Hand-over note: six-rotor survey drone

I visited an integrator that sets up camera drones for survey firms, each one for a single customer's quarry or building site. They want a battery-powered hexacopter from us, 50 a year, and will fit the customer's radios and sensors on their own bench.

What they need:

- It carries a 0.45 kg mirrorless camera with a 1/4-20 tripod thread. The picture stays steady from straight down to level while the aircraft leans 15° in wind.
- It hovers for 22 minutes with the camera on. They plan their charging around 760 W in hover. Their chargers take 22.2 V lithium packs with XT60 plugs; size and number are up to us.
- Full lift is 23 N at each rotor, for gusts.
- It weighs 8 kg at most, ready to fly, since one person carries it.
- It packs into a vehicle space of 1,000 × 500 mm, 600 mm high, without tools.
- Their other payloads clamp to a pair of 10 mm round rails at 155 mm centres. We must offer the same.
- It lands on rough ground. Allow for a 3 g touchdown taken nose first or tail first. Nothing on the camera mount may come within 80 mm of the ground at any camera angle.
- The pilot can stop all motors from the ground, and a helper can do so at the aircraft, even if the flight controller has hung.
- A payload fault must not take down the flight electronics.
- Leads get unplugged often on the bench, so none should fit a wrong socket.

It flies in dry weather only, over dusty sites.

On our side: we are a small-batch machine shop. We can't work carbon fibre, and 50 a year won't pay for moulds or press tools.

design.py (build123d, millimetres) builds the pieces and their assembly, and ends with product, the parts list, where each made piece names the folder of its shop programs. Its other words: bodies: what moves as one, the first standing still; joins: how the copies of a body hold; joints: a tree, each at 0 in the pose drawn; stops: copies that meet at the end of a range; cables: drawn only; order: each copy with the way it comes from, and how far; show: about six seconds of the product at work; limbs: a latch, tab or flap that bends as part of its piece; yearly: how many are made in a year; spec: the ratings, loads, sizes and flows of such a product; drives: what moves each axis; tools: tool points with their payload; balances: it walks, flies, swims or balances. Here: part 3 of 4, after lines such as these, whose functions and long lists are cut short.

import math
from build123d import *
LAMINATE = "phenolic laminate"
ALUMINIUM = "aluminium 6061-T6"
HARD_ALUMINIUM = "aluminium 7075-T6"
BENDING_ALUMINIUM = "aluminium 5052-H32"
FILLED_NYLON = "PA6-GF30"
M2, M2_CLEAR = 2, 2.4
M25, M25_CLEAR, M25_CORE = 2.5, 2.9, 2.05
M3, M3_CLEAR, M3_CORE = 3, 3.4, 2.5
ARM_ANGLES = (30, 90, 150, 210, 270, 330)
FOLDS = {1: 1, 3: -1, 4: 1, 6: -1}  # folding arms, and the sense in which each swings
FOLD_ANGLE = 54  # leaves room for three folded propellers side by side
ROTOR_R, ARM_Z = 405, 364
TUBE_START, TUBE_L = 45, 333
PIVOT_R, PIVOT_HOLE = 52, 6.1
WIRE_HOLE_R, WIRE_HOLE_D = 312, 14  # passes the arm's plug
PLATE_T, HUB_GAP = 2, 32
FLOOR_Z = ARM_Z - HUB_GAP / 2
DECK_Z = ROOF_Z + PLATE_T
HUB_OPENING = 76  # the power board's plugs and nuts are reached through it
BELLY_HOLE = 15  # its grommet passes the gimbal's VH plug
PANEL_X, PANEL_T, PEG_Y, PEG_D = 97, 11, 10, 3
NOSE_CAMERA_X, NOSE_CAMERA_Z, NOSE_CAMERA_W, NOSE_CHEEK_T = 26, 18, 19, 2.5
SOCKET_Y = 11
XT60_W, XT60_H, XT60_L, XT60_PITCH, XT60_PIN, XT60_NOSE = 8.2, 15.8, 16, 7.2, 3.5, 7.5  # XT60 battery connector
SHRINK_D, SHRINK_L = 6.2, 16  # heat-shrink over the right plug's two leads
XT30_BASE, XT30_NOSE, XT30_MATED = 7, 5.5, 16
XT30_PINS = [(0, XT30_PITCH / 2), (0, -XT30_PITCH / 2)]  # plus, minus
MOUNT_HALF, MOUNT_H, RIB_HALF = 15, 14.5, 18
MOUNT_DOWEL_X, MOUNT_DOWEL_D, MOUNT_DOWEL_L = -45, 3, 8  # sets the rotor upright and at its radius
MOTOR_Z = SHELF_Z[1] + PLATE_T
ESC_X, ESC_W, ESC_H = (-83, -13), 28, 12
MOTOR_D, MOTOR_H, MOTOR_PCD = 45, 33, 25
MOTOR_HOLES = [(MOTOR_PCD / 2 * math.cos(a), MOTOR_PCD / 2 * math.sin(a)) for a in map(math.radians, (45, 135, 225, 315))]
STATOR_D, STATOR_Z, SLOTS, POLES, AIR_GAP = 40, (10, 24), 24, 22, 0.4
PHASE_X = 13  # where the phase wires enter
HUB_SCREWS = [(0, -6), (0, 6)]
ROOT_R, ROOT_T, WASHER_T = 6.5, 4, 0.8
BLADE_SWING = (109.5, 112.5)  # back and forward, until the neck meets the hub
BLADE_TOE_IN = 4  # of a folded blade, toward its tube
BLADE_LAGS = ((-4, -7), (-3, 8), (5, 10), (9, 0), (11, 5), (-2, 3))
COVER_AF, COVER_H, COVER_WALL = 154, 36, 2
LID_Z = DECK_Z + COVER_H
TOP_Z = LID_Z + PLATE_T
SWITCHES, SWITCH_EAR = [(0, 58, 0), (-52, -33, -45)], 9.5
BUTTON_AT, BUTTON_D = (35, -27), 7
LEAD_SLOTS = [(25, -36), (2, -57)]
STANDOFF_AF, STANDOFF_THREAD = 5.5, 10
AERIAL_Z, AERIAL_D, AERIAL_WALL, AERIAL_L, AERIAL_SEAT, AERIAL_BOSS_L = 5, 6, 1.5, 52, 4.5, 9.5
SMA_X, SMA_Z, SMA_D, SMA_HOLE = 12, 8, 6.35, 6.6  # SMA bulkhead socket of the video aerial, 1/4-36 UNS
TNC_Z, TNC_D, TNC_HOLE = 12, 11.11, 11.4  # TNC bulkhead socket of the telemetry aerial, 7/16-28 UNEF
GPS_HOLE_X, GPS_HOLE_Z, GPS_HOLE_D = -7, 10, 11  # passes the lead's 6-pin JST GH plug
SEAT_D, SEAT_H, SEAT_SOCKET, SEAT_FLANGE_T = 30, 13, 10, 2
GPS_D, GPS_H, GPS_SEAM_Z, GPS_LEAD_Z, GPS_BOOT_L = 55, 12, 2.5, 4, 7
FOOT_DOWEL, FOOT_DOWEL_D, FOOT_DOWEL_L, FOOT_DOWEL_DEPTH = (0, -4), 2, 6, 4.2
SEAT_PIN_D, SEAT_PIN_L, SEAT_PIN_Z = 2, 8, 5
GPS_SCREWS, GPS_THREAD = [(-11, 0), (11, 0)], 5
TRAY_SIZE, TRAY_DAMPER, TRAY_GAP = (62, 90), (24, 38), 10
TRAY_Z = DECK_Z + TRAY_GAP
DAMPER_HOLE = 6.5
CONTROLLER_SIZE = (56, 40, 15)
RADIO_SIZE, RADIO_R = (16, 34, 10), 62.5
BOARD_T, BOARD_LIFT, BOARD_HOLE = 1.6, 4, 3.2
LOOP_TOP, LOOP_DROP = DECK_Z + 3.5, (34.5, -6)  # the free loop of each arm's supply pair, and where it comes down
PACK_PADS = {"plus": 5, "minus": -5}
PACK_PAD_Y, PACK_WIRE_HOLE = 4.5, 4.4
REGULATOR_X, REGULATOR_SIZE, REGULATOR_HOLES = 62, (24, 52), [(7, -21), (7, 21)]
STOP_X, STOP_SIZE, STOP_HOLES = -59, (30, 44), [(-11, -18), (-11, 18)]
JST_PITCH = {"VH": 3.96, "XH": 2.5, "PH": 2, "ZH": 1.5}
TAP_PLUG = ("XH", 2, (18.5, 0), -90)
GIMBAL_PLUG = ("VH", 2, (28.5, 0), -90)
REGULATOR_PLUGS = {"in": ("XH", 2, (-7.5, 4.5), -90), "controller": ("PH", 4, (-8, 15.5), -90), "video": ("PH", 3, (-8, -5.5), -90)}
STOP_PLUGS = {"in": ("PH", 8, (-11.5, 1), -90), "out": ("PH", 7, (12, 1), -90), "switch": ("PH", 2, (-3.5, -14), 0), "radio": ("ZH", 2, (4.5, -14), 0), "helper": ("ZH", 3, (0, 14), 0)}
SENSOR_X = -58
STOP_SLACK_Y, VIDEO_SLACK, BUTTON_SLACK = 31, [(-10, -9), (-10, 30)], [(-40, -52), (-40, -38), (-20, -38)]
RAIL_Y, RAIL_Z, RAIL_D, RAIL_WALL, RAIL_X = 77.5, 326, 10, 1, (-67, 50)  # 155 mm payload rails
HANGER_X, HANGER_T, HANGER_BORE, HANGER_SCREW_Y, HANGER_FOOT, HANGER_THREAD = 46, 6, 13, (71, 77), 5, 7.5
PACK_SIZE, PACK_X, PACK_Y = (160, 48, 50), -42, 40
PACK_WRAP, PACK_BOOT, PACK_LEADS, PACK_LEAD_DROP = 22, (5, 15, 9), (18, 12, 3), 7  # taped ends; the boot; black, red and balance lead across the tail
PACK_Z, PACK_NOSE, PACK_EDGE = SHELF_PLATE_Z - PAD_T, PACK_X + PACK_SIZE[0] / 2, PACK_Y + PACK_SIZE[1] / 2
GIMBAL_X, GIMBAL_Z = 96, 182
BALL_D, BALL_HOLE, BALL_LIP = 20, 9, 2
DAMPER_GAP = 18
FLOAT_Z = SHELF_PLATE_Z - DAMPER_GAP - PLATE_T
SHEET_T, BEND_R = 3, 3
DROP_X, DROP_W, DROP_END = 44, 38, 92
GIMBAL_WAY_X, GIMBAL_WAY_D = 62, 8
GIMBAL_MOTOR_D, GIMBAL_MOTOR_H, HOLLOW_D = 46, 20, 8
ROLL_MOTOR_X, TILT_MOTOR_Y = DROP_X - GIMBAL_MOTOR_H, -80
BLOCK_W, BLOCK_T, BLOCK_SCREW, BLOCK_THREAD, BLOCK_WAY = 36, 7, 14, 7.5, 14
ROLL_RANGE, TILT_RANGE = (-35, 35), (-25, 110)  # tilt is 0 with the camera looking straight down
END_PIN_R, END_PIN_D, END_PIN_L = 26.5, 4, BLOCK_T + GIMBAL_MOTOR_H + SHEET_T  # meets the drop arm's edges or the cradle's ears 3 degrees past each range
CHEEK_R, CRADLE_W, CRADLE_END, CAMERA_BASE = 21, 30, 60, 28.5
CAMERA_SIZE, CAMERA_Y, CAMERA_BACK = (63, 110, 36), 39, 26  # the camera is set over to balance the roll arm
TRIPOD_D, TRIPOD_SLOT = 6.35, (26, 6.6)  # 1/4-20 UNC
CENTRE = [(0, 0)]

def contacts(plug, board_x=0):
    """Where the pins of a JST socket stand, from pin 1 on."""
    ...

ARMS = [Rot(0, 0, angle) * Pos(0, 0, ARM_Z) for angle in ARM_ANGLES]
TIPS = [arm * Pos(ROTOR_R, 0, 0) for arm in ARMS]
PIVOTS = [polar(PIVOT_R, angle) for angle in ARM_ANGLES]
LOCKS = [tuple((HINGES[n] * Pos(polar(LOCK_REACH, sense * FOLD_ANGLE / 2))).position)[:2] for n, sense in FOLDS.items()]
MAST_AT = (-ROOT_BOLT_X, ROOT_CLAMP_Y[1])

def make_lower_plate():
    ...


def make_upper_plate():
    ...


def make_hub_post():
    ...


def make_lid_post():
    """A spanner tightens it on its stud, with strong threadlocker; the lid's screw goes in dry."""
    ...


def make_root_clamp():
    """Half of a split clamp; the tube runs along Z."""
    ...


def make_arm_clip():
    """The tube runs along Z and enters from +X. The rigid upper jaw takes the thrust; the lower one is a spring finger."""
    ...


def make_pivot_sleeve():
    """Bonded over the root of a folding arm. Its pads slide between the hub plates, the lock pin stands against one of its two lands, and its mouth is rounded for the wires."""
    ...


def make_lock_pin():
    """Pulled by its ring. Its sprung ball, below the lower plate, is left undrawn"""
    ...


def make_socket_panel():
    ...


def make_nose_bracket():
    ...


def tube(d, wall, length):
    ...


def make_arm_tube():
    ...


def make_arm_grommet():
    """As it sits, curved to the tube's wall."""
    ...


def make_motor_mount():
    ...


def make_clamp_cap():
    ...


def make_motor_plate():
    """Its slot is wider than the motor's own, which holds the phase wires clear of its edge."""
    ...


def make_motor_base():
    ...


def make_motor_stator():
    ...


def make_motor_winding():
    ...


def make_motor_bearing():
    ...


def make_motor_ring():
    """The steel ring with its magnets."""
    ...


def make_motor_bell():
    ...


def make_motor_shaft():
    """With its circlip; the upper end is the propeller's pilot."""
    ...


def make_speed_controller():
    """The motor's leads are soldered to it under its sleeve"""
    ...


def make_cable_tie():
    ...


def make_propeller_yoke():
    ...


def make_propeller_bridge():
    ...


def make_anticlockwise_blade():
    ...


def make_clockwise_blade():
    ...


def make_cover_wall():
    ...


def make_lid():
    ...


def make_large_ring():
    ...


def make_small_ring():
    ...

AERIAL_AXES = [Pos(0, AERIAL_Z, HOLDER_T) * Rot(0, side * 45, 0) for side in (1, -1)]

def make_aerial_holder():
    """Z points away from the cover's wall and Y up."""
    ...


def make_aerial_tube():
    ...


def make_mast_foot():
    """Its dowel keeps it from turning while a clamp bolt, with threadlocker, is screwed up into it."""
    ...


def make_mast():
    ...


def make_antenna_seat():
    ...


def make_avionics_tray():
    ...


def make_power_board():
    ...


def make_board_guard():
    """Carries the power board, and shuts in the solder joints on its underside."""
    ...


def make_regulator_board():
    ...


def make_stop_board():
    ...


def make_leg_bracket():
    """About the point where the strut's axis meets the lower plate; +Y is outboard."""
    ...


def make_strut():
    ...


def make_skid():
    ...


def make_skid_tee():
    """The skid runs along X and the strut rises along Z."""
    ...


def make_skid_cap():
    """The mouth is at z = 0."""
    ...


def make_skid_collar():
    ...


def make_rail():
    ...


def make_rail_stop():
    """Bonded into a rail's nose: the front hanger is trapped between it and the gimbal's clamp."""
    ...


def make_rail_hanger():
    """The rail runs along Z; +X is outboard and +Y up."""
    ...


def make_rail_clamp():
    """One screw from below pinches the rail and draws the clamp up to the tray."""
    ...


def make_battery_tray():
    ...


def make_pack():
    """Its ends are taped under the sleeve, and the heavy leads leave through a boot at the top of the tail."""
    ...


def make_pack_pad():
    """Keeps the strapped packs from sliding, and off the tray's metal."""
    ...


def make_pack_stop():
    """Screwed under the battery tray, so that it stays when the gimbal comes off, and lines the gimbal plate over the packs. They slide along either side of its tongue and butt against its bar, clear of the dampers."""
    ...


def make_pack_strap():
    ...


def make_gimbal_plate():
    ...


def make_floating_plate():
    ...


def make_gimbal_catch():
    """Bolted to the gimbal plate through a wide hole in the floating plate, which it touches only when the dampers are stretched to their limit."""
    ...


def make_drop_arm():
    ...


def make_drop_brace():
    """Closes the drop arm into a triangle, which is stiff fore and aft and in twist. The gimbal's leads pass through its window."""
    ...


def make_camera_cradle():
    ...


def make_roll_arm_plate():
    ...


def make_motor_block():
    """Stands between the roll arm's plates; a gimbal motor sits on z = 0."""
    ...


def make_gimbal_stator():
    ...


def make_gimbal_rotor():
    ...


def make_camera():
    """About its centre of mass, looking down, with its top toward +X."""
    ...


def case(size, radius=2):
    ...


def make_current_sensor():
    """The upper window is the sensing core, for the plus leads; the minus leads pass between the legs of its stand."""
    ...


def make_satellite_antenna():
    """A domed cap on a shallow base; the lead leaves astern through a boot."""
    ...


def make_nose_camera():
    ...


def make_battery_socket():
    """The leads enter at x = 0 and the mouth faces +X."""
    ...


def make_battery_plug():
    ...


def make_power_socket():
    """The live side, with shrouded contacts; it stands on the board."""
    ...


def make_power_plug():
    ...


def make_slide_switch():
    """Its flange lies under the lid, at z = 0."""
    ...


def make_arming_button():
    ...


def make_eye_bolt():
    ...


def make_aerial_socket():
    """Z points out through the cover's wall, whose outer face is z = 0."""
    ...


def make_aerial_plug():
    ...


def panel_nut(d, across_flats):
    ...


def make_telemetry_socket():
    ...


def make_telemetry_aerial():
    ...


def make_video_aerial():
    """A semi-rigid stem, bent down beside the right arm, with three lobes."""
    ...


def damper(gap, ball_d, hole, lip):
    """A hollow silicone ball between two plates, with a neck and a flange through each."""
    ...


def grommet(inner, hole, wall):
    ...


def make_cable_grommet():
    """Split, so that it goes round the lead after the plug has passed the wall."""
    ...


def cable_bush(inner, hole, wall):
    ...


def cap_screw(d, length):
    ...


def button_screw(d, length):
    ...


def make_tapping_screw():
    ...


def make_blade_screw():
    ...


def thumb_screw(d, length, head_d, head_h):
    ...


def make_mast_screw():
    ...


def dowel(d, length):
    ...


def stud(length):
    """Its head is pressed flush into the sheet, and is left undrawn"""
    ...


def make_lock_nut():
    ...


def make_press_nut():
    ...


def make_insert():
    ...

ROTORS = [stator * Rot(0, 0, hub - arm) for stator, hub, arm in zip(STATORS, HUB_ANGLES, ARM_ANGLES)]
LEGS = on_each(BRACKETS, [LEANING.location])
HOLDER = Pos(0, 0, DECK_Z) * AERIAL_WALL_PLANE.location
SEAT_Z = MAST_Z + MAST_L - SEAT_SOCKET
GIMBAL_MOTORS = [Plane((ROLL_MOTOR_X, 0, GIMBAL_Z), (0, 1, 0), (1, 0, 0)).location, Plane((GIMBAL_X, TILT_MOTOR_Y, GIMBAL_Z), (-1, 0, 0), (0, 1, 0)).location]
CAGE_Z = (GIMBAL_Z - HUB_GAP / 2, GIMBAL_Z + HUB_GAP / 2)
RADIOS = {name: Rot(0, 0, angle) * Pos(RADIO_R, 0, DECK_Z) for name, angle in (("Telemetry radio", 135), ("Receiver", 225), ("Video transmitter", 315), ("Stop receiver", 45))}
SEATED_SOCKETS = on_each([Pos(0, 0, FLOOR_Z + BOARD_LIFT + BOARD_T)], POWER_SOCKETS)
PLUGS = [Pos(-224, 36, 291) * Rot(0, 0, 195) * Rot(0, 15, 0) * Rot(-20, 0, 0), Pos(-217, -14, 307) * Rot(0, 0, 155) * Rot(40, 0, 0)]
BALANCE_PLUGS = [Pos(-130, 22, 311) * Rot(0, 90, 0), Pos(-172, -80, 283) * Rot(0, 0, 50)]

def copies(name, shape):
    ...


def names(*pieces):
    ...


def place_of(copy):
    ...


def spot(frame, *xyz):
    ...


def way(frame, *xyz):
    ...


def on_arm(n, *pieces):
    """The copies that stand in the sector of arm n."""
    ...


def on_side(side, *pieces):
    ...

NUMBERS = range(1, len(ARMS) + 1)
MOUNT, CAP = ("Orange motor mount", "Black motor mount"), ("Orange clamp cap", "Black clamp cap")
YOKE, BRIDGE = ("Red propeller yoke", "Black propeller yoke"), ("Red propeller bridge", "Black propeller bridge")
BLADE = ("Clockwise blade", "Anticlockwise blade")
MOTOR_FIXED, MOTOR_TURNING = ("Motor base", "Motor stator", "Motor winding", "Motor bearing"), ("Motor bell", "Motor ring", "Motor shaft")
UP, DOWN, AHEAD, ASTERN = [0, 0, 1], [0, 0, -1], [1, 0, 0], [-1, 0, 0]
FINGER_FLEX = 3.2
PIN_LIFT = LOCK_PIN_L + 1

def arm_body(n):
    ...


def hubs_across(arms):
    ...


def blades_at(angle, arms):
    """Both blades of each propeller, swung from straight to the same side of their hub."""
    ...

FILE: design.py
def joints():
    found = []
    for k, (n, sense) in enumerate(FOLDS.items()):
        beside = 2 if ARM_ANGLES[n - 1] < 180 else 5
        # Spread or folded, the lock pin shuts the arm in its clip; the clip's finger only holds it while the pin goes in
        found.append({"name": f"lock {n}", "type": "slide", "on": "frame", "moves": f"pin {n}", "at": [*LOCKS[k], ARM_Z], "axis": UP, "range": [0, PIN_LIFT], "comes_out": True})
        found.append({"name": f"fold {n}", "type": "hinge", "on": "frame", "moves": arm_body(n), "at": [*PIVOTS[n - 1], ARM_Z], "axis": [0, 0, sense], "range": [0, FOLD_ANGLE],
                      "after": hubs_across((n, beside)) | blades_at(90 + BLADE_TOE_IN, (n, beside)) | {f"lock {n}": PIN_LIFT, f"finger {k + 1}": FINGER_FLEX, f"finger {k + 5}": FINGER_FLEX},
                      "holds_by": [f"Arm clip-{k + 1}", f"Arm tube-{n}"]})
    for n in NUMBERS:
        found.append({"name": f"spin {n}", "type": "hinge", "on": arm_body(n), "moves": f"rotor {n}", "at": spot(ROTORS[n - 1], 0, 0, MOTOR_H / 2), "axis": UP})
        clockwise, anticlockwise = BLADE_SWING[::(-1) ** n]
        for letter, copy, washer, lag in zip("ab", on_arm(n, *BLADE), on_arm(n, "Blade washer"), BLADE_LAGS[n - 1]):
            found.append({"name": f"blade hinge {n}{letter}", "type": "hinge", "on": f"rotor {n}", "moves": f"blade {n}{letter}", "at": spot(place_of(copy), 0, 0, 0), "axis": UP,
                          "range": [-clockwise - lag, anticlockwise - lag], "holds_by": [washer, copy]})
    found.append({"name": "gimbal roll", "type": "hinge", "on": "frame", "moves": "roll arm", "at": spot(GIMBAL_MOTORS[0], 0, 0, 10), "axis": AHEAD, "range": list(ROLL_RANGE)})
    found.append({"name": "gimbal tilt", "type": "hinge", "on": "roll arm", "moves": "cradle", "at": spot(GIMBAL_MOTORS[1], 0, 0, 10), "axis": [0, -1, 0], "range": list(TILT_RANGE)})
    return found


def joins():
    def each(copies_, holder, how):
        return [[copy, holder, how] for copy in copies_]

    found = []
    for n in NUMBERS:
        arm, controller = f"Arm tube-{n}", f"Speed controller-{n}"
        found += each(on_arm(n, "Pivot sleeve"), arm, "glue") + each(on_arm(n, "Arm grommet"), arm, "snap") + each(on_arm(n, *MOUNT, *CAP, "Root clamp"), arm, "clamp")
        found += each(on_arm(n, *MOUNT), controller, "glue") + each([f"Cable tie-{n}"], controller, "tie") + each([f"Mount dowel-{n}"], *on_arm(n, *MOUNT), "press")
    for k, side in ((1, 1), (2, -1)):
        found += each(on_side(side, "Leg bracket", "Skid tee"), f"Strut-{k}", "clamp") + each(on_side(side, "Skid cap", "Skid collar"), f"Skid-{k}", "press")
        found += each(on_side(side, "Rail clamp"), f"Rail-{k}", "clamp") + each(on_side(side, "Rail grommet"), f"Rail-{k}", "press")
        found += each(on_side(side, "Pack strap"), f"Pack-{k}", "tie") + each(on_side(side, "Rail stop"), f"Rail-{k}", "glue")
    for piece, holder, how in [("Pin ring", "Lock pin", "linked"), ("Power plug", "Power socket", "press"), ("Block bush", "Motor block", "press"),
                               ("End pin", "Motor block", "press"), ("Rail grommet", "Rail hanger", "snap")]:
        found += [[*pair, how] for pair in zip(names(piece), names(holder))]
    found += each(names("Cable bush")[:2], "Drop arm-1", "press") + each(["Cable bush-3"], "Camera cradle-1", "press")
    nuts = names("Press nut")
    found += each(nuts[:4], "Upper plate-1", "press") + each(nuts[4:8], "Battery tray-1", "press") + each(nuts[8:], "Gimbal plate-1", "press")
    found += each(names("Plug sleeve"), "Battery plug-2", "glue")
    for pieces, holder, how in [
        (["Rim stud", "Clamp stud"], "Lower plate", "press"), (["Power socket"], "Power board", "solder"), (["Pack pad"], "Battery tray", "glue"),
        (["Pack strap"], "Battery tray", "tie"), (["Battery socket"], "Socket panel", "glue"), (["Current sensor"], "Lower plate", "glue"),
        (["Insert"], "Cover wall", "press"), (["Cable grommet"], "Cover wall", "snap"), (["Deck grommet"], "Upper plate", "snap"), (["Belly grommet"], "Lower plate", "snap"),
        (["Large ring", "Small ring"], "Eye bolt", "linked"), (["Aerial tube"], "Aerial holder", "glue"),
        (["Foot dowel"], "Mast foot", "press"), (["Mast"], "Antenna seat", "glue"), (["Seat pin"], "Antenna seat", "press"),
        (["Flight controller"], "Avionics tray", "glue"), (RADIOS, "Upper plate", "glue"),
        (["Tray damper"], "Upper plate", "snap"), (["Tray damper"], "Avionics tray", "snap"),
        (["Gimbal damper"], "Gimbal plate", "snap"), (["Gimbal damper"], "Floating plate", "snap"),
        (["Gimbal controller"], "Roll arm plate", "glue"), (["Cradle sensor"], "Camera cradle", "glue"),
    ]:
        found += each(names(*pieces), f"{holder}-1", how)
    return found


def put(copies_, source=None, travel=60, **more):
    return {"put": copies_, **({"from": source, "travel": travel} if source else {}), **more}


def drive_in(copies_, travel=25):
    """Screws and nuts that share one direction, each along its own axis."""
    return put(copies_, way(place_of(copies_[0]), 0, 0, 1), travel)


def aside(group, steps, source, travel=80, **more):
    return [{"group": group, "steps": steps}, put(["@" + group], source, travel, **more)]


def arm_steps(n):
    """A folding boom is lowered onto its post half folded, and swung into its clip."""
    steps = [put(on_arm(n, "Arm tube")), put(on_arm(n, "Arm grommet"), DOWN)]
    if n in FOLDS:
        steps.append(put(on_arm(n, "Pivot sleeve"), way(ARMS[n - 1], -1, 0, 0)))
    steps += aside(f"mount {n}", [put(on_arm(n, *MOUNT)), put(on_arm(n, "Mount dowel"), DOWN)], DOWN) + [put(on_arm(n, *CAP), UP), drive_in(on_arm(n, "Clamp screw"))]
    steps += aside(f"motor {n}", [put(on_arm(n, "Motor plate")), put(on_arm(n, *MOTOR_FIXED, *MOTOR_TURNING), UP), drive_in(on_arm(n, "Motor screw"))], UP)
    steps += [drive_in(on_arm(n, "Plate screw"), 45), put(on_arm(n, "Speed controller"), DOWN), put(on_arm(n, "Cable tie"), in_place="tied")]
    swing = {"turn": {"at": [*PIVOTS[n - 1], ARM_Z], "axis": [0, 0, FOLDS[n]], "angle": FOLD_ANGLE / 2}} if n in FOLDS else {}
    return aside(f"boom {n}", steps, UP, **swing)


def propeller_steps(n):
    washers = on_arm(n, "Blade washer")
    steps = [put(on_arm(n, *BRIDGE)), drive_in(on_arm(n, "Blade screw")), put(washers[2:], DOWN), put(on_arm(n, *BLADE), DOWN), put(washers[:2], DOWN),
             put(on_arm(n, *YOKE), DOWN), drive_in(on_arm(n, "Blade nut"))]
    return aside(f"propeller {n}", steps, UP) + [drive_in(on_arm(n, "Propeller screw"))]

def leg_steps(leg, side):
    (pinch_nut, cross_nut), bolts, nuts = (on_side(side, piece) for piece in ("Tee nut", "Strut bolt", "Strut nut"))
    steps = [put(on_side(side, "Skid tee")), put(on_side(side, "Skid"), AHEAD, 260), drive_in(on_side(side, "Skid screw"), 40), drive_in([cross_nut]),
             drive_in(on_side(side, "Skid collar"), 50), *[drive_in([cap], 40) for cap in on_side(side, "Skid cap")],
             put(on_side(side, "Strut"), way(leg, 0, 0, 1)), drive_in(on_side(side, "Tee screw") + bolts[:1], 40), drive_in([pinch_nut, nuts[0]])]
    return aside("left leg" if side > 0 else "right leg", steps, way(leg, 0, 0, -1)) + [drive_in(on_side(side, "Bracket screw") + bolts[1:], 40), drive_in(nuts[1:])]


def gimbal_steps():
    stator_screws, rotor_screws, cage_screws = names("Stator screw"), names("Rotor screw"), names("Cage screw")
    steps = [put(["Roll arm plate-1"])]
    for k, axis in ((1, "roll"), (2, "tilt")):
        steps += aside(f"{axis} drive", [put([f"Motor block-{k}"]), drive_in([f"End pin-{k}"]), drive_in([f"Gimbal stator-{k}", f"{axis.title()} rotor-1"]),
                                         drive_in(stator_screws[4 * k - 4:4 * k] + [f"Block bush-{k}"])], way(GIMBAL_MOTORS[k - 1], 0, 0, 1), 130)
    steps += [put(names("Hub post")[6:], UP), drive_in(cage_screws[:7]), put(names("Gimbal controller"), UP),
              put(["Roll arm plate-2"], UP), drive_in(cage_screws[7:]), put(names("Camera cradle"), [0, 1, 0], 100), drive_in(rotor_screws[4:] + ["Cable bush-3"])]
    screws, nuts = names("Drop screw"), names("Drop nut")
    top = [put(names("Gimbal plate")), drive_in(names("Press nut")[8:])]
    return [put(names("Floating plate")), put(names("Drop arm"), DOWN), drive_in(screws[:4]), drive_in(nuts[:2] + ["Cable bush-1"]),
            put(names("Drop brace"), DOWN), drive_in(screws[4:]), drive_in(nuts[4:]), drive_in(nuts[2:4]),
            *aside("roll arm", steps, DOWN), drive_in(rotor_screws[:4] + ["Cable bush-2"], 8),
            put(names("Gimbal damper"), UP), *aside("gimbal top", top, UP), put(names("Gimbal catch"), DOWN, 30), drive_in(names("Catch screw"), 35),
            put(names("Rail clamp")[4:], DOWN)]


def order():
    # Screws that go into metal without a lock nut get medium threadlocker.
    # The hub is built on a fixture that holds the leg brackets and the heads of their bolts; studs and bolts then stand as pilots for clamps, clips and upper plate.
    # The pack leads are threaded through the current sensor and soldered on the bench, and go in with the power board. Each motor's phase leads are soldered to its speed controller. Every other lead is plugged.
    post_screws, board_screws, board_nuts, bolts, press_nuts = (names(piece) for piece in ("Post screw", "Board screw", "Board nut", "Hub bolt", "Press nut"))
    steps = [put(names("Lower plate")), put(names("Rim stud", "Clamp stud"), DOWN), put(names("Belly grommet"), UP), put(names("Rail hanger"), DOWN), drive_in(names("Hanger screw")),
             put(names("Rail grommet"), AHEAD, 15), put(names("Hub post")[:6], UP), drive_in(post_screws[:6]), drive_in(board_screws[:4]), put(names("Board guard"), UP)]
    steps += aside("power board", [put(names("Power board")), put(names("Power socket"), UP)], UP) + [put(names("Current sensor"), UP)]
    steps += aside("socket panel", [put(names("Socket panel")), put(names("Battery socket"), ASTERN)], UP)
    steps += [drive_in(board_nuts[:4]), put(names("Leg bracket"), DOWN), drive_in(bolts[:-1], 60), put(names("Root clamp")[:4] + names("Arm clip", "Nose bracket"), UP)]
    for n in NUMBERS:
        steps += arm_steps(n)
    steps.append(put(names("Root clamp")[4:], UP))
    steps += aside("deck", [put(names("Upper plate")), drive_in(press_nuts[:4]), drive_in(board_screws[4:]), put(names("Board spacer"), UP), put(names("Regulator board", "Stop board"), UP),
                            drive_in(board_nuts[4:]), put(names("Tray damper", "Deck grommet"), UP)], UP)
    steps += [drive_in(post_screws[6:12]), drive_in(names("Hub nut", "Lid post"))]
    steps += aside("mast foot", [put(names("Mast foot")), put(names("Foot dowel"), DOWN)], UP) + [drive_in(bolts[-1:], 90), put(names("Power plug"), UP)]
    # The tray follows the gimbal, because its pack stop reaches under the gimbal plate
    steps += aside("gimbal", gimbal_steps(), DOWN)
    steps += aside("tray", [put(names("Battery tray")), drive_in(press_nuts[4:8]), put(names("Pack pad") + names("Rail clamp")[:4], DOWN),
                            put(names("Pack stop"), DOWN), drive_in(names("Pack stop screw"))], DOWN)
    steps += [put(names("Rail"), AHEAD, 170), drive_in(names("Rail stop")), drive_in(names("Rail screw"))]
    steps += leg_steps(LEGS[0], 1) + leg_steps(LEGS[1], -1)
    steps += [put(names("Nose camera"), AHEAD), *[drive_in([screw], 12) for screw in names("Nose screw")],
              put(names("Avionics tray"), UP), put(names("Flight controller", *RADIOS), UP)]
    steps += aside("cover", [put(names("Cover wall")), drive_in(names("Insert")), drive_in(names("Aerial holder")), drive_in(names("Holder screw")),
                             *[drive_in([copy]) for copy in names("Aerial tube", "Aerial socket", "Telemetry socket", "Aerial nut", "Telemetry nut")]], UP)
    steps += [drive_in(names("Cover screw"), 50), drive_in(names("Aerial plug", "Video aerial")), drive_in(names("Telemetry aerial"))]
    steps += aside("mast", [put(names("Mast")), put(names("Antenna seat"), UP), put(names("Seat pin"), ASTERN), put(names("Satellite antenna"), UP), drive_in(names("Antenna screw"))], UP)
    steps += [drive_in(names("Mast screw")), drive_in(names("Cable grommet"))]
    steps += aside("lid", [put(names("Lid")), put(names("Slide switch"), DOWN), drive_in(names("Switch screw", "Arming button", "Eye bolt")), drive_in(names("Eye nut", "Button nut")),
                           put(names("Large ring"), in_place="opened"), put(names("Small ring"), in_place="opened")], UP)
    steps += [drive_in(names("Lid screw") + post_screws[12:]), put(names("Camera", "Cradle sensor"), AHEAD, 100), drive_in(names("Camera screw")),
              put(names("Pack"), ASTERN, 180), put(names("Pack strap"), in_place="tied"), put(names("Battery plug", "Balance plug"), ASTERN), drive_in(names("Plug sleeve")),
              put(names("Lock pin"), UP), *[put([pin_ring], in_place="opened") for pin_ring in names("Pin ring")]]
    for n in NUMBERS:
        steps += propeller_steps(n)
    return steps


def lead(d, colour, *runs):
    """A cable along straight runs with rounded corners. Each run is a body and its points."""
    points = [(body, Vector(*p)) for body, *ps in runs for p in ps]
    legs = [b - a for (_, a), (_, b) in zip(points, points[1:])]
    wants = [0] + [4 * d * math.tan(math.radians(a.get_angle(b)) / 2) for a, b in zip(legs, legs[1:])] + [0]
    room = [min(1, 0.98 * leg.length / (wants[k] + wants[k + 1])) for k, leg in enumerate(legs)]
    through = [(*points[0], legs[0])]
    for k, (body, corner) in enumerate(points[1:-1], 1):
        back = wants[k] * min(room[k - 1:k + 1])
        through += [(body, corner - legs[k - 1].normalized() * back, legs[k - 1]), (body, corner + legs[k].normalized() * back, legs[k])]
    through.append((*points[-1], legs[-1]))
    return {"d": d, "finish": f"{colour} plastic", "through": [[body, [round(v, 3) for v in p], [round(v, 4) for v in heading.normalized()]] for body, p, heading in through]}


def cables():
    pads, socket_z, under_tray = FLOOR_Z + BOARD_LIFT + BOARD_T, TRAY_Z + PLATE_T + 7, DECK_Z + TRAY_GAP / 2
    nose, flank = CONTROLLER_SIZE[0] / 2, CONTROLLER_SIZE[1] / 2
    board, radio_top, under_lid = DECK_Z + BOARD_LIFT + BOARD_T, DECK_Z + RADIO_SIZE[2], LID_Z - 5
    plug = {name: contacts(socket, REGULATOR_X) for name, socket in REGULATOR_PLUGS.items()}
    stop = {name: contacts(socket, STOP_X) for name, socket in STOP_PLUGS.items()}
    poles = (("red", 1), ("black", -1))
    found = []

    # Each arm: a 16 AWG pair and the throttle lead inside the tube, and three phases on to the motor.
    # From its plug the pair makes a free loop of 60 mm, which gives or takes the 7 mm that folding asks.
    for n, arm, tip, socket, pin in zip(NUMBERS, ARMS, TIPS, SEATED_SOCKETS, (0.5, 1.5, 2.5, -2.5, -1.5, -0.5)):
        body, low, sense, lane = arm_body(n), -MOUNT_H - ESC_H / 2, FOLDS.get(n, 1), pin * JST_PITCH["PH"]

        def down_the_arm(y, beside_post, z):
            return [spot(arm, *p) for p in ((TUBE_START + 2, beside_post, z), (PIVOT_R + 10, beside_post, z), (WIRE_HOLE_R - 5, y, 0), (WIRE_HOLE_R + 3.5, y, low), (ROTOR_R + ESC_X[0], y, low))]

        for (colour, side), contact in zip(poles, XT30_PINS):
            drop = (LOOP_DROP[0], sense * LOOP_DROP[1] + 1.6 * side)
            found.append(lead(2.8, colour, ("frame", spot(socket, *contact, XT30_MATED), spot(socket, *contact, LOOP_TOP - pads), spot(arm, *drop, LOOP_TOP - ARM_Z), spot(arm, *drop, -1)),
                              (body, *down_the_arm(3 * side, 5.5 * side, -1))))
        x, arch, over_loops, drop = stop["out"][0][0], board + 11, LOOP_TOP + 3.4, spot(arm, 30, 4 * sense, 0)[:2]
        found.append(lead(1.6, "white", ("frame", (x, lane, board), (x, lane, arch), (x + 10, lane, arch), (x + 10, lane, over_loops), (-2 - 10 * abs(pin), lane, over_loops),
                                         (*drop, over_loops), (*drop, ARM_Z + 6)), (body, *down_the_arm(0, 5 * sense, 6))))
        for y, colour in ((-2.9, "black"), (0, "yellow"), (2.9, "black")):
            found.append(lead(2.8, colour, (body, spot(tip, ESC_X[1], y, low), spot(tip, PHASE_X, y, low), spot(tip, PHASE_X, y, MOTOR_Z + STATOR_Z[0] - 3))))

    # Sockets to the power board, 10 AWG; both plus leads pass through the current sensor
    for side in (1, -1):
        x = XT60_L / 2 - PANEL_X
        for (colour, pole), pad_x, mid, high in zip(poles, PACK_PADS.values(), (8.5, -1), (11, 6)):
            z = ARM_Z + pole * XT60_PITCH / 2
            found.append(lead(5, colour, ("frame", (x, side * SOCKET_Y, z), (x + 6, side * SOCKET_Y, z), (SENSOR_X - 8, side * 2.7, ARM_Z + mid), (SENSOR_X + 8, side * 2.7, ARM_Z + mid),
                                          (-35, side * 2.7, ARM_Z + high), (pad_x, side * PACK_PAD_Y, ARM_Z + high), (pad_x, side * PACK_PAD_Y, pads))))

    tail, top = PACK_X - PACK_SIZE[0] / 2, PACK_Z - PACK_LEAD_DROP
    for middle, place, sags in ((PACK_Y, PLUGS[0], ((-168, 42, 311), (-168, 49, 309))), (-PACK_Y, PLUGS[1], ((-165, -33, 320), (-165, -29, 315)))):
        for (colour, pole), y, sag in zip(poles, (middle + PACK_LEADS[1], middle + PACK_LEADS[0]), sags):
            pin = pole * XT60_PITCH / 2
            found.append(lead(5, colour, ("frame", (tail - PACK_BOOT[0], y, top), (tail - 14, y, top), sag, spot(place, -SHRINK_L - 8, 0, pin), spot(place, 0, 0, pin))))
    left, right = PACK_LEADS[2] + PACK_Y, PACK_LEADS[2] - PACK_Y
    found.append(lead(3, "red", ("frame", (tail, left, top), (tail - 32, left - 6, top - 6), (tail - 30, 22, top - 15), spot(BALANCE_PLUGS[0], 0, 0, 0))))
    found.append(lead(3, "red", ("frame", (tail, right, top), (tail - 28, right - 5, top), spot(BALANCE_PLUGS[1], 14, 0, 8), spot(BALANCE_PLUGS[1], 3.5, 0, 2))))

    # Regulator in, from its own fuse on the power board; the divided pack voltage and 5 V go out in one plug, each with its return
    for (colour, _), tap, (x, y) in zip(poles, contacts(TAP_PLUG), plug["in"]):
        found.append(lead(1.6, colour, ("frame", (*tap, pads), (*tap, under_tray), (nose + 10, y - 2, under_tray), (nose + 10, y - 2, socket_z + 3), (x, y, socket_z + 3), (x, y, board))))
    for (d, colour), (x, y) in zip(((1.2, "yellow"), (1.2, "black"), (1.6, "red"), (1.6, "black")), plug["controller"]):
        found.append(lead(d, colour, ("frame", (x, y, board), (x, y, socket_z), (nose, y, socket_z))))

    # Gimbal: the supply pair, from its own fuse and plug on the power board, and the control lead go down through the plates, the brace and the hollow roll motor
    control, over_plug = CAGE_Z[0] + 6, pads + XT30_MATED + 6
    starts = [[(*contact, z) for z in (pads, over_plug)] for contact in contacts(GIMBAL_PLUG)]
    starts.append([(nose, 7, socket_z + 2), (nose + 6.5, 7, socket_z + 2), (nose + 6.5, 7, over_plug), (46, 3.5, over_plug)])
    for e, start in zip((0, -1.7, 1.7), starts):
        found.append(lead(1.6, "black", ("frame", *start, (GIMBAL_WAY_X, e, over_plug), (GIMBAL_WAY_X, e, FLOAT_Z - 60), (DROP_X + 8, e, FLOAT_Z - 92), (DROP_X + 8, e, GIMBAL_Z)),
                          ("roll arm", (9 - e, e, GIMBAL_Z), (9 - e, -34, GIMBAL_Z + e), (22, -54, GIMBAL_Z + e), (38, -97, control + e), (47, -97, control + e))))
    found += [
        lead(2.4, "black", ("roll arm", (54, -82, control), (54, -70, control), (ROLL_MOTOR_X + 3, -45, control), (ROLL_MOTOR_X + 3, -20.5, control))),
        lead(2.4, "black", ("roll arm", (77, -101, control), (GIMBAL_X, -101, GIMBAL_Z - 4.7), (GIMBAL_X, TILT_MOTOR_Y, GIMBAL_Z - 4.7))),
        lead(1.8, "black", ("roll arm", (77, -96, control + 3), (GIMBAL_X - 1, -96, GIMBAL_Z)), ("cradle", (GIMBAL_X - 1, -38, GIMBAL_Z), (GIMBAL_X - CAMERA_BASE + 5, -38, GIMBAL_Z))),
        lead(1.8, "black", ("roll arm", (77, -105, control + 3), (GIMBAL_X + 1, -100, GIMBAL_Z)),
             ("cradle", (GIMBAL_X + 1, -45, GIMBAL_Z), (GIMBAL_X + 10, CAMERA_Y - CAMERA_SIZE[1] / 2, GIMBAL_Z + 8))),
    ]

    # Stop board: the six throttle signals and 5 V from the flight controller, the rear switch's pair, and the receiver's switched output
    x, y = STOP_PLUGS["in"][2]
    found.append(lead(3, "grey", ("frame", (-nose, y, socket_z + 3), (STOP_X + x, y, socket_z + 3), (STOP_X + x, y, board))))
    for (colour, side), switch, (x, y) in zip(poles, stop["switch"], stop["radio"]):
        tag, bight = (-49.5 + 2 * side, -30.5 - 2 * side), STOP_SLACK_Y + side
        found.append(lead(1.2, colour, ("frame", (*tag, under_lid), (tag[0], bight, under_lid), (switch[0], bight, under_lid), (*switch, under_lid), (*switch, board))))
        found.append(lead(1.1, colour, ("frame", (x, -36, radio_top), (x, -36, socket_z), (x, y, socket_z), (x, y, board))))

    # The helper's stop receiver: its three leads cross the avionics tray below the flight controller's other leads
    over_tray = socket_z - 4
    for e, colour, (x, y) in zip((-1.5, 0, 1.5), ("black", "red", "white"), stop["helper"]):
        found.append(lead(1.1, colour, ("frame", (40 + e, 44, radio_top), (40 + e, 44, over_tray), (40 + e, 28 - e, over_tray), (x, 28 - e, over_tray), (x, y, over_tray), (x, y, board))))

    # Avionics: current sensor, receiver, telemetry and its aerial, video power, video aerial, nose camera, satellite antenna
    inner_sma, sma_z, lens = COVER_AF / 2 - 7, DECK_Z + SMA_Z, FLOOR_Z + NOSE_CAMERA_Z
    (mast_x, mast_y), puck, gps_z = MAST_AT, SEAT_Z + SEAT_H + GPS_LEAD_Z, DECK_Z + GPS_HOLE_Z
    video_plus, video_minus, _ = plug["video"]
    found += [
        lead(1.5, "grey", ("frame", (SENSOR_X + 4, 8, ARM_Z + 10), (-nose - 6, 7.2, ARM_Z + 10), (-nose - 6, 7.2, socket_z + 3), (-nose, 7.2, socket_z + 3))),
        *[lead(1.2, colour, ("frame", (-42 - e, side * 46, radio_top), (-42 - e, side * 46, socket_z + 2 + e), (-20, side * 34, socket_z + 2 + e), (-20, side * flank, socket_z + 2 + e)))
          for side in (-1, 1) for e, colour in ((-1.3, "black"), (0, "red"), (1.3, "white"))],
        lead(2, "brown", ("frame", (-36, 52, radio_top), (-36, 52, socket_z + 5), (SMA_X, 42, socket_z + 5), (SMA_X, 60, DECK_Z + TNC_Z), (SMA_X, inner_sma, DECK_Z + TNC_Z))),
        lead(1.6, "black", ("frame", (*video_minus, board), (*video_minus, under_lid), (51, -37, under_lid), (51, -37, radio_top))),
        lead(1.6, "red", ("frame", (*video_plus, board), (*video_plus, under_lid + 2), *[(x, y, under_lid + 2) for x, y in VIDEO_SLACK], (4, 44, under_lid + 2), (4, 54.5, under_lid))),
        lead(1.6, "red", ("frame", (-4, 54.5, under_lid), (-4, 40, under_lid), *[(x, y, under_lid) for x, y in reversed(VIDEO_SLACK)], (42, -12, under_lid), (48, -40, under_lid), (48, -40, radio_top))),
        lead(2, "brown", ("frame", (36, -52, radio_top), (36, -52, socket_z + 5), (SMA_X, -42, socket_z + 5), (SMA_X, -60, sma_z), (SMA_X, -inner_sma, sma_z))),
        lead(2, "black", ("frame", (PANEL_X + NOSE_CAMERA_X - 8, -6.5, lens), (nose + 6, -6, lens), (nose + 6, -6, under_tray + 2), (43, -34, under_tray + 2))),
        lead(3.5, "black", ("frame", (mast_x - GPS_D / 2 - GPS_BOOT_L, mast_y, puck), (mast_x - 52, mast_y + 2, puck - 3), (mast_x - 28, mast_y + 6, puck - 66), (mast_x - 2, mast_y + 12, gps_z + 26),
                            (GPS_HOLE_X, mast_y + 12, gps_z), (GPS_HOLE_X, 62, gps_z), (GPS_HOLE_X, 44, socket_z), (GPS_HOLE_X, flank, socket_z))),
    ]
    for axis, x in zip(AERIAL_AXES, (0.6, -0.6)):
        found.append(lead(1.1, "grey", ("frame", spot(HOLDER, x, AERIAL_Z, RADIO_R + (RADIO_SIZE[0] - COVER_AF) / 2), spot(HOLDER * axis, 0, 0, 0.85), spot(HOLDER * axis, 0, 0, AERIAL_SEAT + AERIAL_L - 1))))

    # The arming button's flat lead arches over the lid
    for e, colour in ((-1.2, "white"), (0, "pink"), (1.2, "white")):
        button, out, back = ((x + e, y - e) for x, y in [BUTTON_AT] + LEAD_SLOTS)
        slack = [(x, y, under_lid - 3 + e) for x, y in [back] + BUTTON_SLACK] + [(back[0], BUTTON_SLACK[-1][1], socket_z + e)]
        found.append(lead(1.6, colour, ("frame", (*button, TOP_Z - 10), (*button, socket_z), (*out, socket_z), (*out, TOP_Z + 6), (*back, TOP_Z + 6), *slack, (back[0], -flank, socket_z))))
    return found


def made(folder, material, finish, **more):
    return {"folder": folder, "material": material, "finish": finish, **more}


def bought(name, grams, finish, material="ABS", **more):
    return {"bought": name, "grams": grams, "finish": finish, "material": material, **more}


def standard(name, finish, *pieces):
    return {piece: {"bought": name, "finish": finish} for piece in pieces}


def threads(d, pitch, z0, z1, at=CENTRE, male=False):
    return [{"male": male, "d": d, "pitch": pitch, "from": [x, y, z0], "to": [x, y, z1]} for x, y in at]


CARBON, BLACK, BLADE_GREY = "#34363a plastic", "#242527 plastic", "#474b53 plastic"
BLACK_ANODISED, ORANGE_ANODISED, RED_ANODISED = "black anodised", "#d9692c anodised", "#a83444 anodised"
CARBON_ANODISED = "#34363a anodised"
BRIGHT, DARK = "stainless steel", "blackened steel"
MOTOR = "brushless outrunner motor 4014, 370 rpm/V, 22.2 V 480 W"
GIMBAL_MOTOR = "hollow-shaft brushless gimbal motor 46 x 20 with encoder, 0.15 N m/A, 22.2 V 15 W"
VIDEO_AERIAL = "cloverleaf antenna 5.8 GHz with SMA plug"
PACK = "LiPo battery pack 6S 22.2 V 8 Ah with XT60 and balance leads"

if __name__ == "__main__":
    assembly = Compound(children=[
        *copies("Lower plate", make_lower_plate()),  # Lower plate
        *copies("Upper plate", make_upper_plate()),  # Upper plate
        *copies("Hub post", make_hub_post()),  # Hub post
        *copies("Post screw", button_screw(M3, 8)),  # Post screw
        *copies("Root clamp", make_root_clamp()),  # Root clamp
        *copies("Arm clip", make_arm_clip()),  # Arm clip
        *copies("Pivot sleeve", make_pivot_sleeve()),  # Pivot sleeve
        *copies("Lock pin", make_lock_pin()),  # Lock pin
        *copies("Pin ring", make_large_ring()),  # Pin ring
        *copies("Deck grommet", grommet(HUB_OPENING - 2, HUB_OPENING, PLATE_T)),  # Deck grommet
        *copies("Belly grommet", grommet(BELLY_HOLE - 3, BELLY_HOLE, PLATE_T)),  # Belly grommet
        *copies("Rim stud", stud(40)),  # Rim stud
        *copies("Clamp stud", stud(45)),  # Clamp stud
        *copies("Hub bolt", cap_screw(M3, 45)),  # Hub bolt
        *copies("Hub nut", make_lock_nut()),  # Hub nut
        *copies("Socket panel", make_socket_panel()),  # Socket panel
        *copies("Battery socket", make_battery_socket()),  # Battery socket
        *copies("Nose bracket", make_nose_bracket()),  # Nose bracket
        *copies("Nose camera", make_nose_camera()),  # Nose camera
        *copies("Nose screw", cap_screw(M2, 6)),  # Nose screw
        *copies("Board guard", make_board_guard()),  # Board guard
        *copies("Power board", make_power_board()),  # Power board
        *copies("Power socket", make_power_socket()),  # Power socket
        *copies("Power plug", make_power_plug()),  # Power plug
        *copies("Regulator board", make_regulator_board()),  # Regulator board
        *copies("Stop board", make_stop_board()),  # Stop board
        *copies("Board spacer", tube(6, 1.4, BOARD_LIFT)),  # Board spacer
        *copies("Board screw", button_screw(M3, 12)),  # Board screw
        *copies("Board nut", make_lock_nut()),  # Board nut
        *copies("Current sensor", make_current_sensor()),  # Current sensor
        *copies("Arm tube", make_arm_tube()),  # Arm tube
        *copies("Arm grommet", make_arm_grommet()),  # Arm grommet
        *copies("Orange motor mount", make_motor_mount()),  # Orange motor mount
        *copies("Black motor mount", make_motor_mount()),  # Black motor mount
        *copies("Mount dowel", dowel(MOUNT_DOWEL_D, MOUNT_DOWEL_L)),  # Mount dowel
        *copies("Orange clamp cap", make_clamp_cap()),  # Orange clamp cap
        *copies("Black clamp cap", make_clamp_cap()),  # Black clamp cap
        *copies("Clamp screw", cap_screw(M25, 12)),  # Clamp screw
        *copies("Motor plate", make_motor_plate()),  # Motor plate
        *copies("Plate screw", cap_screw(M25, 6)),  # Plate screw
        *copies("Motor screw", button_screw(M3, 6)),  # Motor screw
        *copies("Motor base", make_motor_base()),  # Motor base
        *copies("Motor stator", make_motor_stator()),  # Motor stator
        *copies("Motor winding", make_motor_winding()),  # Motor winding
        *copies("Motor bearing", make_motor_bearing()),  # Motor bearing
        *copies("Motor ring", make_motor_ring()),  # Motor ring
        *copies("Motor bell", make_motor_bell()),  # Motor bell
        *copies("Motor shaft", make_motor_shaft()),  # Motor shaft
        *copies("Speed controller", make_speed_controller()),  # Speed controller
        *copies("Cable tie", make_cable_tie()),  # Cable tie
        *copies("Red propeller yoke", make_propeller_yoke()),  # Red propeller yoke
        *copies("Black propeller yoke", make_propeller_yoke()),  # Black propeller yoke
        *copies("Red propeller bridge", make_propeller_bridge()),  # Red propeller bridge
        *copies("Black propeller bridge", make_propeller_bridge()),  # Black propeller bridge
        *copies("Clockwise blade", make_clockwise_blade()),  # Clockwise blade
        *copies("Anticlockwise blade", make_anticlockwise_blade()),  # Anticlockwise blade
        *copies("Blade washer", tube(9, 2.35, WASHER_T)),  # Blade washer
        *copies("Blade screw", make_blade_screw()),  # Blade screw
        *copies("Blade nut", make_lock_nut()),  # Blade nut
        *copies("Propeller screw", button_screw(M3, 20)),  # Propeller screw
        *copies("Cover wall", make_cover_wall()),  # Cover wall
        *copies("Cover screw", cap_screw(M3, 8)),  # Cover screw
        *copies("Press nut", make_press_nut()),  # Press nut
        *copies("Insert", make_insert()),  # Insert
        *copies("Lid post", make_lid_post()),  # Lid post
        *copies("Lid", make_lid()),  # Lid
        *copies("Lid screw", button_screw(M25, 6)),  # Lid screw
        *copies("Slide switch", make_slide_switch()),  # Slide switch
        *copies("Switch screw", cap_screw(M2, 6)),  # Switch screw
        *copies("Arming button", make_arming_button()),  # Arming button
        *copies("Button nut", panel_nut(BUTTON_D, 9)),  # Button nut
        *copies("Eye bolt", make_eye_bolt()),  # Eye bolt
        *copies("Eye nut", make_lock_nut()),  # Eye nut
        *copies("Large ring", make_large_ring()),  # Large ring
        *copies("Small ring", make_small_ring()),  # Small ring
        *copies("Aerial holder", make_aerial_holder()),  # Aerial holder
        *copies("Holder screw", make_tapping_screw()),  # Holder screw
        *copies("Aerial tube", make_aerial_tube()),  # Aerial tube
        *copies("Aerial socket", make_aerial_socket()),  # Aerial socket
        *copies("Aerial nut", panel_nut(SMA_D, 8)),  # Aerial nut
        *copies("Telemetry socket", make_telemetry_socket()),  # Telemetry socket
        *copies("Telemetry nut", panel_nut(TNC_D, 14)),  # Telemetry nut
        *copies("Telemetry aerial", make_telemetry_aerial()),  # Telemetry aerial
        *copies("Aerial plug", make_aerial_plug()),  # Aerial plug
        *copies("Video aerial", make_video_aerial()),  # Video aerial
        *copies("Cable grommet", make_cable_grommet()),  # Cable grommet
        *copies("Mast foot", make_mast_foot()),  # Mast foot
        *copies("Foot dowel", dowel(FOOT_DOWEL_D, FOOT_DOWEL_L)),  # Foot dowel
        *copies("Mast screw", make_mast_screw()),  # Mast screw
        *copies("Mast", make_mast()),  # Mast
        *copies("Antenna seat", make_antenna_seat()),  # Antenna seat
        *copies("Seat pin", dowel(SEAT_PIN_D, SEAT_PIN_L)),  # Seat pin
        *copies("Antenna screw", button_screw(M25, 6)),  # Antenna screw
        *copies("Satellite antenna", make_satellite_antenna()),  # Satellite antenna
        *copies("Tray damper", damper(TRAY_GAP, 11, DAMPER_HOLE, 1.2)),  # Tray damper
        *copies("Avionics tray", make_avionics_tray()),  # Avionics tray
        *copies("Flight controller", case(CONTROLLER_SIZE)),  # Flight controller
        *copies("Telemetry radio", case(RADIO_SIZE)),  # Telemetry radio
        *copies("Receiver", case(RADIO_SIZE)),  # Receiver
        *copies("Video transmitter", case(RADIO_SIZE)),  # Video transmitter
        *copies("Stop receiver", case(RADIO_SIZE)),  # Stop receiver
        *copies("Leg bracket", make_leg_bracket()),  # Leg bracket
        *copies("Bracket screw", cap_screw(M3, 12)),  # Bracket screw
        *copies("Strut", make_strut()),  # Strut
        *copies("Skid tee", make_skid_tee()),  # Skid tee
        *copies("Tee screw", cap_screw(M3, 16)),  # Tee screw
        *copies("Skid screw", button_screw(M3, 25)),  # Skid screw
        *copies("Tee nut", make_lock_nut()),  # Tee nut
        *copies("Strut bolt", button_screw(M3, 35)),  # Strut bolt
        *copies("Strut nut", make_lock_nut()),  # Strut nut
        *copies("Skid", make_skid()),  # Skid
        *copies("Skid cap", make_skid_cap()),  # Skid cap
        *copies("Skid collar", make_skid_collar()),  # Skid collar
        *copies("Rail hanger", make_rail_hanger()),  # Rail hanger
        *copies("Rail grommet", grommet(RAIL_D - 0.5, HANGER_BORE, HANGER_T)),  # Rail grommet
        *copies("Hanger screw", button_screw(M3, 8)),  # Hanger screw
        *copies("Rail", make_rail()),  # Rail
        *copies("Rail stop", make_rail_stop()),  # Rail stop
        *copies("Rail clamp", make_rail_clamp()),  # Rail clamp
        *copies("Rail screw", button_screw(M3, 20)),  # Rail screw
        *copies("Battery tray", make_battery_tray()),  # Battery tray
        *copies("Pack pad", make_pack_pad()),  # Pack pad
        *copies("Pack stop", make_pack_stop()),  # Pack stop
        *copies("Pack stop screw", make_tapping_screw()),  # Pack stop screw
        *copies("Pack", make_pack()),  # Pack
        *copies("Pack strap", make_pack_strap()),  # Pack strap
        *copies("Battery plug", make_battery_plug()),  # Battery plug
        *copies("Plug sleeve", tube(SHRINK_D, 0.5, SHRINK_L)),  # Plug sleeve
        *copies("Balance plug", case((7, 18, 4), 1)),  # Balance plug
        *copies("Gimbal plate", make_gimbal_plate()),  # Gimbal plate
        *copies("Gimbal damper", damper(DAMPER_GAP, BALL_D, BALL_HOLE, BALL_LIP)),  # Gimbal damper
        *copies("Floating plate", make_floating_plate()),  # Floating plate
        *copies("Gimbal catch", make_gimbal_catch()),  # Gimbal catch
        *copies("Catch screw", button_screw(M3, 30)),  # Catch screw
        *copies("Drop arm", make_drop_arm()),  # Drop arm
        *copies("Drop brace", make_drop_brace()),  # Drop brace
        *copies("Drop screw", button_screw(M3, 12)),  # Drop screw
        *copies("Drop nut", make_lock_nut()),  # Drop nut
        *copies("Gimbal stator", make_gimbal_stator()),  # Gimbal stator
        *copies("Roll rotor", make_gimbal_rotor()),  # Roll rotor
        *copies("Tilt rotor", make_gimbal_rotor()),  # Tilt rotor
        *copies("Motor block", make_motor_block()),  # Motor block
        *copies("End pin", dowel(END_PIN_D, END_PIN_L)),  # End pin
        *copies("Stator screw", button_screw(M3, 12)),  # Stator screw
        *copies("Rotor screw", button_screw(M3, 6)),  # Rotor screw
        *copies("Roll arm plate", make_roll_arm_plate()),  # Roll arm plate
        *copies("Cage screw", button_screw(M3, 8)),  # Cage screw
        *copies("Gimbal controller", case((30, 30, 12))),  # Gimbal controller
        *copies("Camera cradle", make_camera_cradle()),  # Camera cradle
        *copies("Cable bush", cable_bush(6, HOLLOW_D, SHEET_T)),  # Cable bush
        *copies("Block bush", cable_bush(12, BLOCK_WAY, BLOCK_T)),  # Block bush
        *copies("Cradle sensor", case((16, 18, 5))),  # Cradle sensor
        *copies("Camera", make_camera()),  # Camera
        *copies("Camera screw", thumb_screw(TRIPOD_D, 8, 16, 4)),  # Camera screw
    ])

product = {
    "name": "Survey hexacopter",
    "yearly": 50,
    "pieces": {
        "Lower plate": made("lower_plate", ALUMINIUM, CARBON_ANODISED),
        "Upper plate": made("upper_plate", ALUMINIUM, CARBON_ANODISED),
        "Hub post": made("hub_post", ALUMINIUM, BLACK_ANODISED),
        "Root clamp": made("root_clamp", ALUMINIUM, BLACK_ANODISED),
        "Arm clip": made("arm_clip", FILLED_NYLON, BLACK),
        "Pivot sleeve": made("pivot_sleeve", "PA12", BLACK),
        "Socket panel": made("socket_panel", "PA12", BLACK),
        "Nose bracket": made("nose_bracket", "PA12", BLACK),
        "Board guard": made("board_guard", "PA12", BLACK),
        "Power board": made("power_board", "FR4", "green plastic"),
        "Regulator board": made("regulator_board", "FR4", "green plastic"),
        "Stop board": made("stop_board", "FR4", "green plastic"),
        "Arm tube": made("arm_tube", HARD_ALUMINIUM, CARBON_ANODISED),
        "Orange motor mount": made("motor_mount", ALUMINIUM, ORANGE_ANODISED),
        "Black motor mount": made("motor_mount", ALUMINIUM, BLACK_ANODISED),
        "Orange clamp cap": made("clamp_cap", ALUMINIUM, ORANGE_ANODISED),
        "Black clamp cap": made("clamp_cap", ALUMINIUM, BLACK_ANODISED),
        "Motor plate": made("motor_plate", ALUMINIUM, CARBON_ANODISED),
        "Red propeller yoke": made("propeller_yoke", ALUMINIUM, RED_ANODISED),
        "Black propeller yoke": made("propeller_yoke", ALUMINIUM, BLACK_ANODISED),
        "Red propeller bridge": made("propeller_bridge", ALUMINIUM, RED_ANODISED),
        "Black propeller bridge": made("propeller_bridge", ALUMINIUM, BLACK_ANODISED),
        "Cover wall": made("cover_wall", "PA12", BLACK),

        "Lid": made("lid", LAMINATE, "#3e4146 plastic"),
        "Aerial holder": made("aerial_holder", "PA12", BLACK),
        "Aerial tube": made("aerial_tube", "PVC", BLACK),
        "Mast foot": made("mast_foot", ALUMINIUM, "aluminium"),
        "Mast": made("mast", HARD_ALUMINIUM, CARBON_ANODISED),
        "Antenna seat": made("antenna_seat", ALUMINIUM, "aluminium"),
        "Avionics tray": made("avionics_tray", LAMINATE, CARBON),
        "Leg bracket": made("leg_bracket", ALUMINIUM, BLACK_ANODISED),
        "Strut": made("strut", HARD_ALUMINIUM, CARBON_ANODISED),
        "Skid tee": made("skid_tee", ALUMINIUM, BLACK_ANODISED),
        "Skid": made("skid", HARD_ALUMINIUM, CARBON_ANODISED),
        "Skid collar": made("skid_collar", "silicone", "red plastic"),
        "Rail hanger": made("rail_hanger", ALUMINIUM, BLACK_ANODISED),
        "Rail": made("rail", ALUMINIUM, CARBON_ANODISED),
        "Rail stop": made("rail_stop", "PA12", BLACK),
        "Rail clamp": made("rail_clamp", ALUMINIUM, BLACK_ANODISED),
        "Battery tray": made("battery_tray", ALUMINIUM, CARBON_ANODISED),
        "Pack pad": made("pack_pad", "rubber EPDM", "black rubber"),
        "Pack stop": made("pack_stop", "PA12", BLACK),
        "Gimbal plate": made("gimbal_plate", ALUMINIUM, CARBON_ANODISED),
        "Floating plate": made("floating_plate", ALUMINIUM, CARBON_ANODISED),
        "Gimbal catch": made("gimbal_catch", ALUMINIUM, BLACK_ANODISED),
        "Drop arm": made("drop_arm", BENDING_ALUMINIUM, BLACK_ANODISED),
        "Drop brace": made("drop_brace", BENDING_ALUMINIUM, BLACK_ANODISED),
        "Motor block": made("motor_block", ALUMINIUM, BLACK_ANODISED),
        "Roll arm plate": made("roll_arm_plate", ALUMINIUM, CARBON_ANODISED),
        "Camera cradle": made("camera_cradle", BENDING_ALUMINIUM, "aluminium"),

        "Motor base": bought(MOTOR, 17, "aluminium", "aluminium", threads=threads(M3, 0.5, 0, 5, MOTOR_HOLES)),
        "Motor stator": bought(MOTOR, 52, DARK, "steel"),
        "Motor winding": bought(MOTOR, 30, "copper", "copper"),
        "Motor bearing": bought(MOTOR, 1, "steel", "steel"),
        "Motor ring": bought(MOTOR, 29, "black paint", "steel"),
        "Motor bell": bought(MOTOR, 16, "aluminium", "aluminium", threads=threads(M3, 0.5, MOTOR_H, MOTOR_H - 6, HUB_SCREWS)),
        "Motor shaft": bought(MOTOR, 4, "steel", "steel"),
        "Speed controller": bought("brushless speed controller 40 A, 22.2 V, sleeved", 50, BLACK),
        "Clockwise blade": bought("carbon-reinforced folding blade 15 x 5.2, clockwise, in balanced pairs", 11, BLADE_GREY, FILLED_NYLON),
        "Anticlockwise blade": bought("carbon-reinforced folding blade 15 x 5.2, anticlockwise, in balanced pairs", 11, BLADE_GREY, FILLED_NYLON),
        "Pack": bought(PACK, 975, "#5c5a48 plastic"),
        "Battery plug": bought("XT60 plug, 60 A", 4, "#e8ae45 plastic", "PA6"),
        "Balance plug": bought("JST XH plug, 7 pins", 1, "white plastic", "PA6"),
        "Battery socket": bought("XT60 socket, 60 A", 4, "#e8ae45 plastic", "PA6"),
        "Plug sleeve": bought("heat-shrink sleeve 6 x 16, adhesive lined", 0.2, BLACK, "PVC"),
        "Power socket": bought("XT30 socket for boards, upright, 15 A and 30 A peak", 0.9, "#e8ae45 plastic", "PA6"),
        "Power plug": bought("XT30 plug, 15 A and 30 A peak", 0.9, "#e8ae45 plastic", "PA6"),
        "Current sensor": bought("Hall current sensor 150 A, 5 V", 10, BLACK),
        "Flight controller": bought("flight controller with inertial sensors and barometer, 5 V 2.5 W", 45, "grey plastic"),
        "Receiver": bought("radio receiver 2.4 GHz with two aerial wires and a switched output, 5 V 0.5 W", 12, BLACK),
        "Stop receiver": bought("stop receiver 433 MHz with inner aerial and coded hand-held transmitter, 5 V 0.1 W", 12, BLACK),
        "Telemetry radio": bought("telemetry radio 868 MHz, 5 V 1 W", 12, BLACK),
        "Video transmitter": bought("video transmitter 5.8 GHz 25 mW, 12 V 1.5 W", 14, "aluminium", "aluminium"),
        "Satellite antenna": bought("satellite receiver with compass, 5 V 0.5 W", 35, "#55585e plastic", threads=threads(M25, 0.45, 0, GPS_THREAD, GPS_SCREWS)),
        "Nose camera": bought("pilot's camera 19 mm, 12 V 1 W", 9, BLACK, threads=[
            {"male": False, "d": M2, "pitch": 0.4, "from": [0, side * NOSE_CAMERA_W / 2, 0], "to": [0, side * (NOSE_CAMERA_W / 2 - 4.5), 0]} for side in (1, -1)]),
        "Aerial socket": bought("SMA bulkhead socket, long", 5, DARK, "brass", threads=threads(SMA_D, 0.706, 0, -7, male=True) + threads(SMA_D, 0.706, 13, 19, male=True)),
        "Aerial nut": bought("SMA bulkhead nut 1/4-36", 0.5, "brass", "brass", threads=threads(SMA_D, 0.706, 0, 2)),
        "Aerial plug": bought(VIDEO_AERIAL, 3, "brass", "brass", threads=threads(SMA_D, 0.706, 14, 19)),
        "Video aerial": bought(VIDEO_AERIAL, 7, "red plastic"),
        "Telemetry socket": bought("TNC bulkhead socket", 12, DARK, "brass", threads=threads(TNC_D, 0.907, 0, -7, male=True) + threads(TNC_D, 0.907, 4, 13, male=True)),
        "Telemetry nut": bought("TNC bulkhead nut 7/16-28", 1.5, "brass", "brass", threads=threads(TNC_D, 0.907, 0, 2)),
        "Telemetry aerial": bought("stub antenna 868 MHz with TNC elbow", 12, BLACK, threads=threads(TNC_D, 0.907, 4, 13)),
        "Slide switch": bought("slide switch 3 A with M2 ears", 3, "steel", "steel", threads=threads(M2, 0.4, 0, -2, [(-SWITCH_EAR, 0), (SWITCH_EAR, 0)])),
        "Arming button": bought("arming push button with lamp, M7x0.75", 2, "dark grey plastic", threads=threads(BUTTON_D, 0.75, 0, -7, male=True)),
        "Button nut": bought("panel nut M7x0.75", 0.5, "steel", "steel", threads=threads(BUTTON_D, 0.75, 0, 2)),
        "Eye bolt": bought("eye bolt M3x8", 1.5, DARK, "steel", threads=threads(M3, 0.5, 0, -8, male=True)),
        "Large ring": bought("split ring 22 x 1.6", 1, DARK, "steel"),
        "Small ring": bought("split ring 16 x 1.6", 0.7, DARK, "steel"),
        "Pin ring": bought("split ring 22 x 1.6", 1, DARK, "steel"),
        "Gimbal stator": bought(GIMBAL_MOTOR, 62, BLACK_ANODISED, "aluminium", threads=threads(M3, 0.5, 0, 6, MOTOR_HOLES)),
        "Roll rotor": bought(GIMBAL_MOTOR, 38, BLACK_ANODISED, "aluminium", threads=threads(M3, 0.5, GIMBAL_MOTOR_H, 15, MOTOR_HOLES)),
        "Tilt rotor": bought(GIMBAL_MOTOR, 38, "aluminium", "aluminium", threads=threads(M3, 0.5, GIMBAL_MOTOR_H, 15, MOTOR_HOLES)),
        "Gimbal controller": bought("two-axis brushless gimbal controller, 22.2 V, 2 A an axis", 18, "light grey plastic"),
        "Cradle sensor": bought("gimbal inertial sensor, 5 V", 3, BLACK),
        "Camera": bought("mirrorless camera with 16-50 mm lens and its own battery", 400, BLACK, threads=[
            {"male": False, "d": TRIPOD_D, "pitch": 1.27, "from": [-CAMERA_BASE, 0, 0], "to": [6.5 - CAMERA_BASE, 0, 0]}]),
        "Camera screw": bought("knurled tripod screw 1/4-20 x 8", 7, BRIGHT, "steel", threads=threads(TRIPOD_D, 1.27, 0, -8, male=True)),
        "Mast screw": bought("knurled thumb screw M3x6 with dog point", 2.5, BRIGHT, "steel", threads=threads(M3, 0.5, 0, -6, male=True)),
        "Blade screw": bought("shoulder screw 4 x 10, M3", 1.7, BRIGHT, "steel", threads=threads(M3, 0.5, -10, -15, male=True)),
        "Lock pin": bought("ball-detent pin 4 x 41, grip 36, with eye for a ring", 6, DARK, "steel"),
        "Lid post": bought("hexagon standoff M3 x 36, tapped at both ends", 2.2, BLACK_ANODISED, "aluminium",
                           threads=threads(M3, 0.5, 0, STANDOFF_THREAD) + threads(M3, 0.5, COVER_H, COVER_H - STANDOFF_THREAD)),
        "Skid cap": bought("ribbed rubber end cap for 16 mm tube", 8.2, "black rubber", "rubber"),
        "Deck grommet": bought("rubber edge grommet 74 x 76 x 2", 1.5, "black rubber", "rubber"),
        "Belly grommet": bought("rubber grommet 12 x 15 x 2", 0.4, "black rubber", "rubber"),
        "Arm grommet": bought("rubber grommet 12 x 14 x 0.8", 0.3, "black rubber", "rubber"),
        "Board spacer": bought("nylon spacer 6 x 3.2 x 4", 0.1, "white plastic", "PA6"),
        "Cable tie": bought("cable tie 2.5 x 150", 0.4, BLACK, "PA6", flexible=True),
        "Pack strap": bought("hook-and-loop battery strap 20 x 250", 6, "black fabric", "fabric"),
        "Tray damper": bought("silicone damping ball 11 x 10", 0.8, "blue plastic", "silicone"),
        "Gimbal damper": bought("silicone damping ball 20 x 18, 300 g", 5.3, "black rubber", "silicone"),
        "Rail grommet": bought("rubber grommet 9.5 x 13 x 6", 0.6, "black rubber", "rubber"),
        "Cable bush": bought("flanged rubber cable bush 6 x 8 x 3", 0.2, "black rubber", "rubber"),
        "Block bush": bought("flanged rubber cable bush 12 x 14 x 7", 0.6, "black rubber", "rubber"),
        "Cable grommet": bought("split rubber grommet 4 x 11 x 2", 0.5, "black rubber", "rubber"),

        **standard("ISO7380 M2.5x6", BRIGHT, "Lid screw", "Antenna screw"),
        **standard("ISO7380 M3x6", BRIGHT, "Motor screw", "Rotor screw"),
        **standard("ISO7380 M3x8", BRIGHT, "Post screw", "Hanger screw", "Cage screw"),
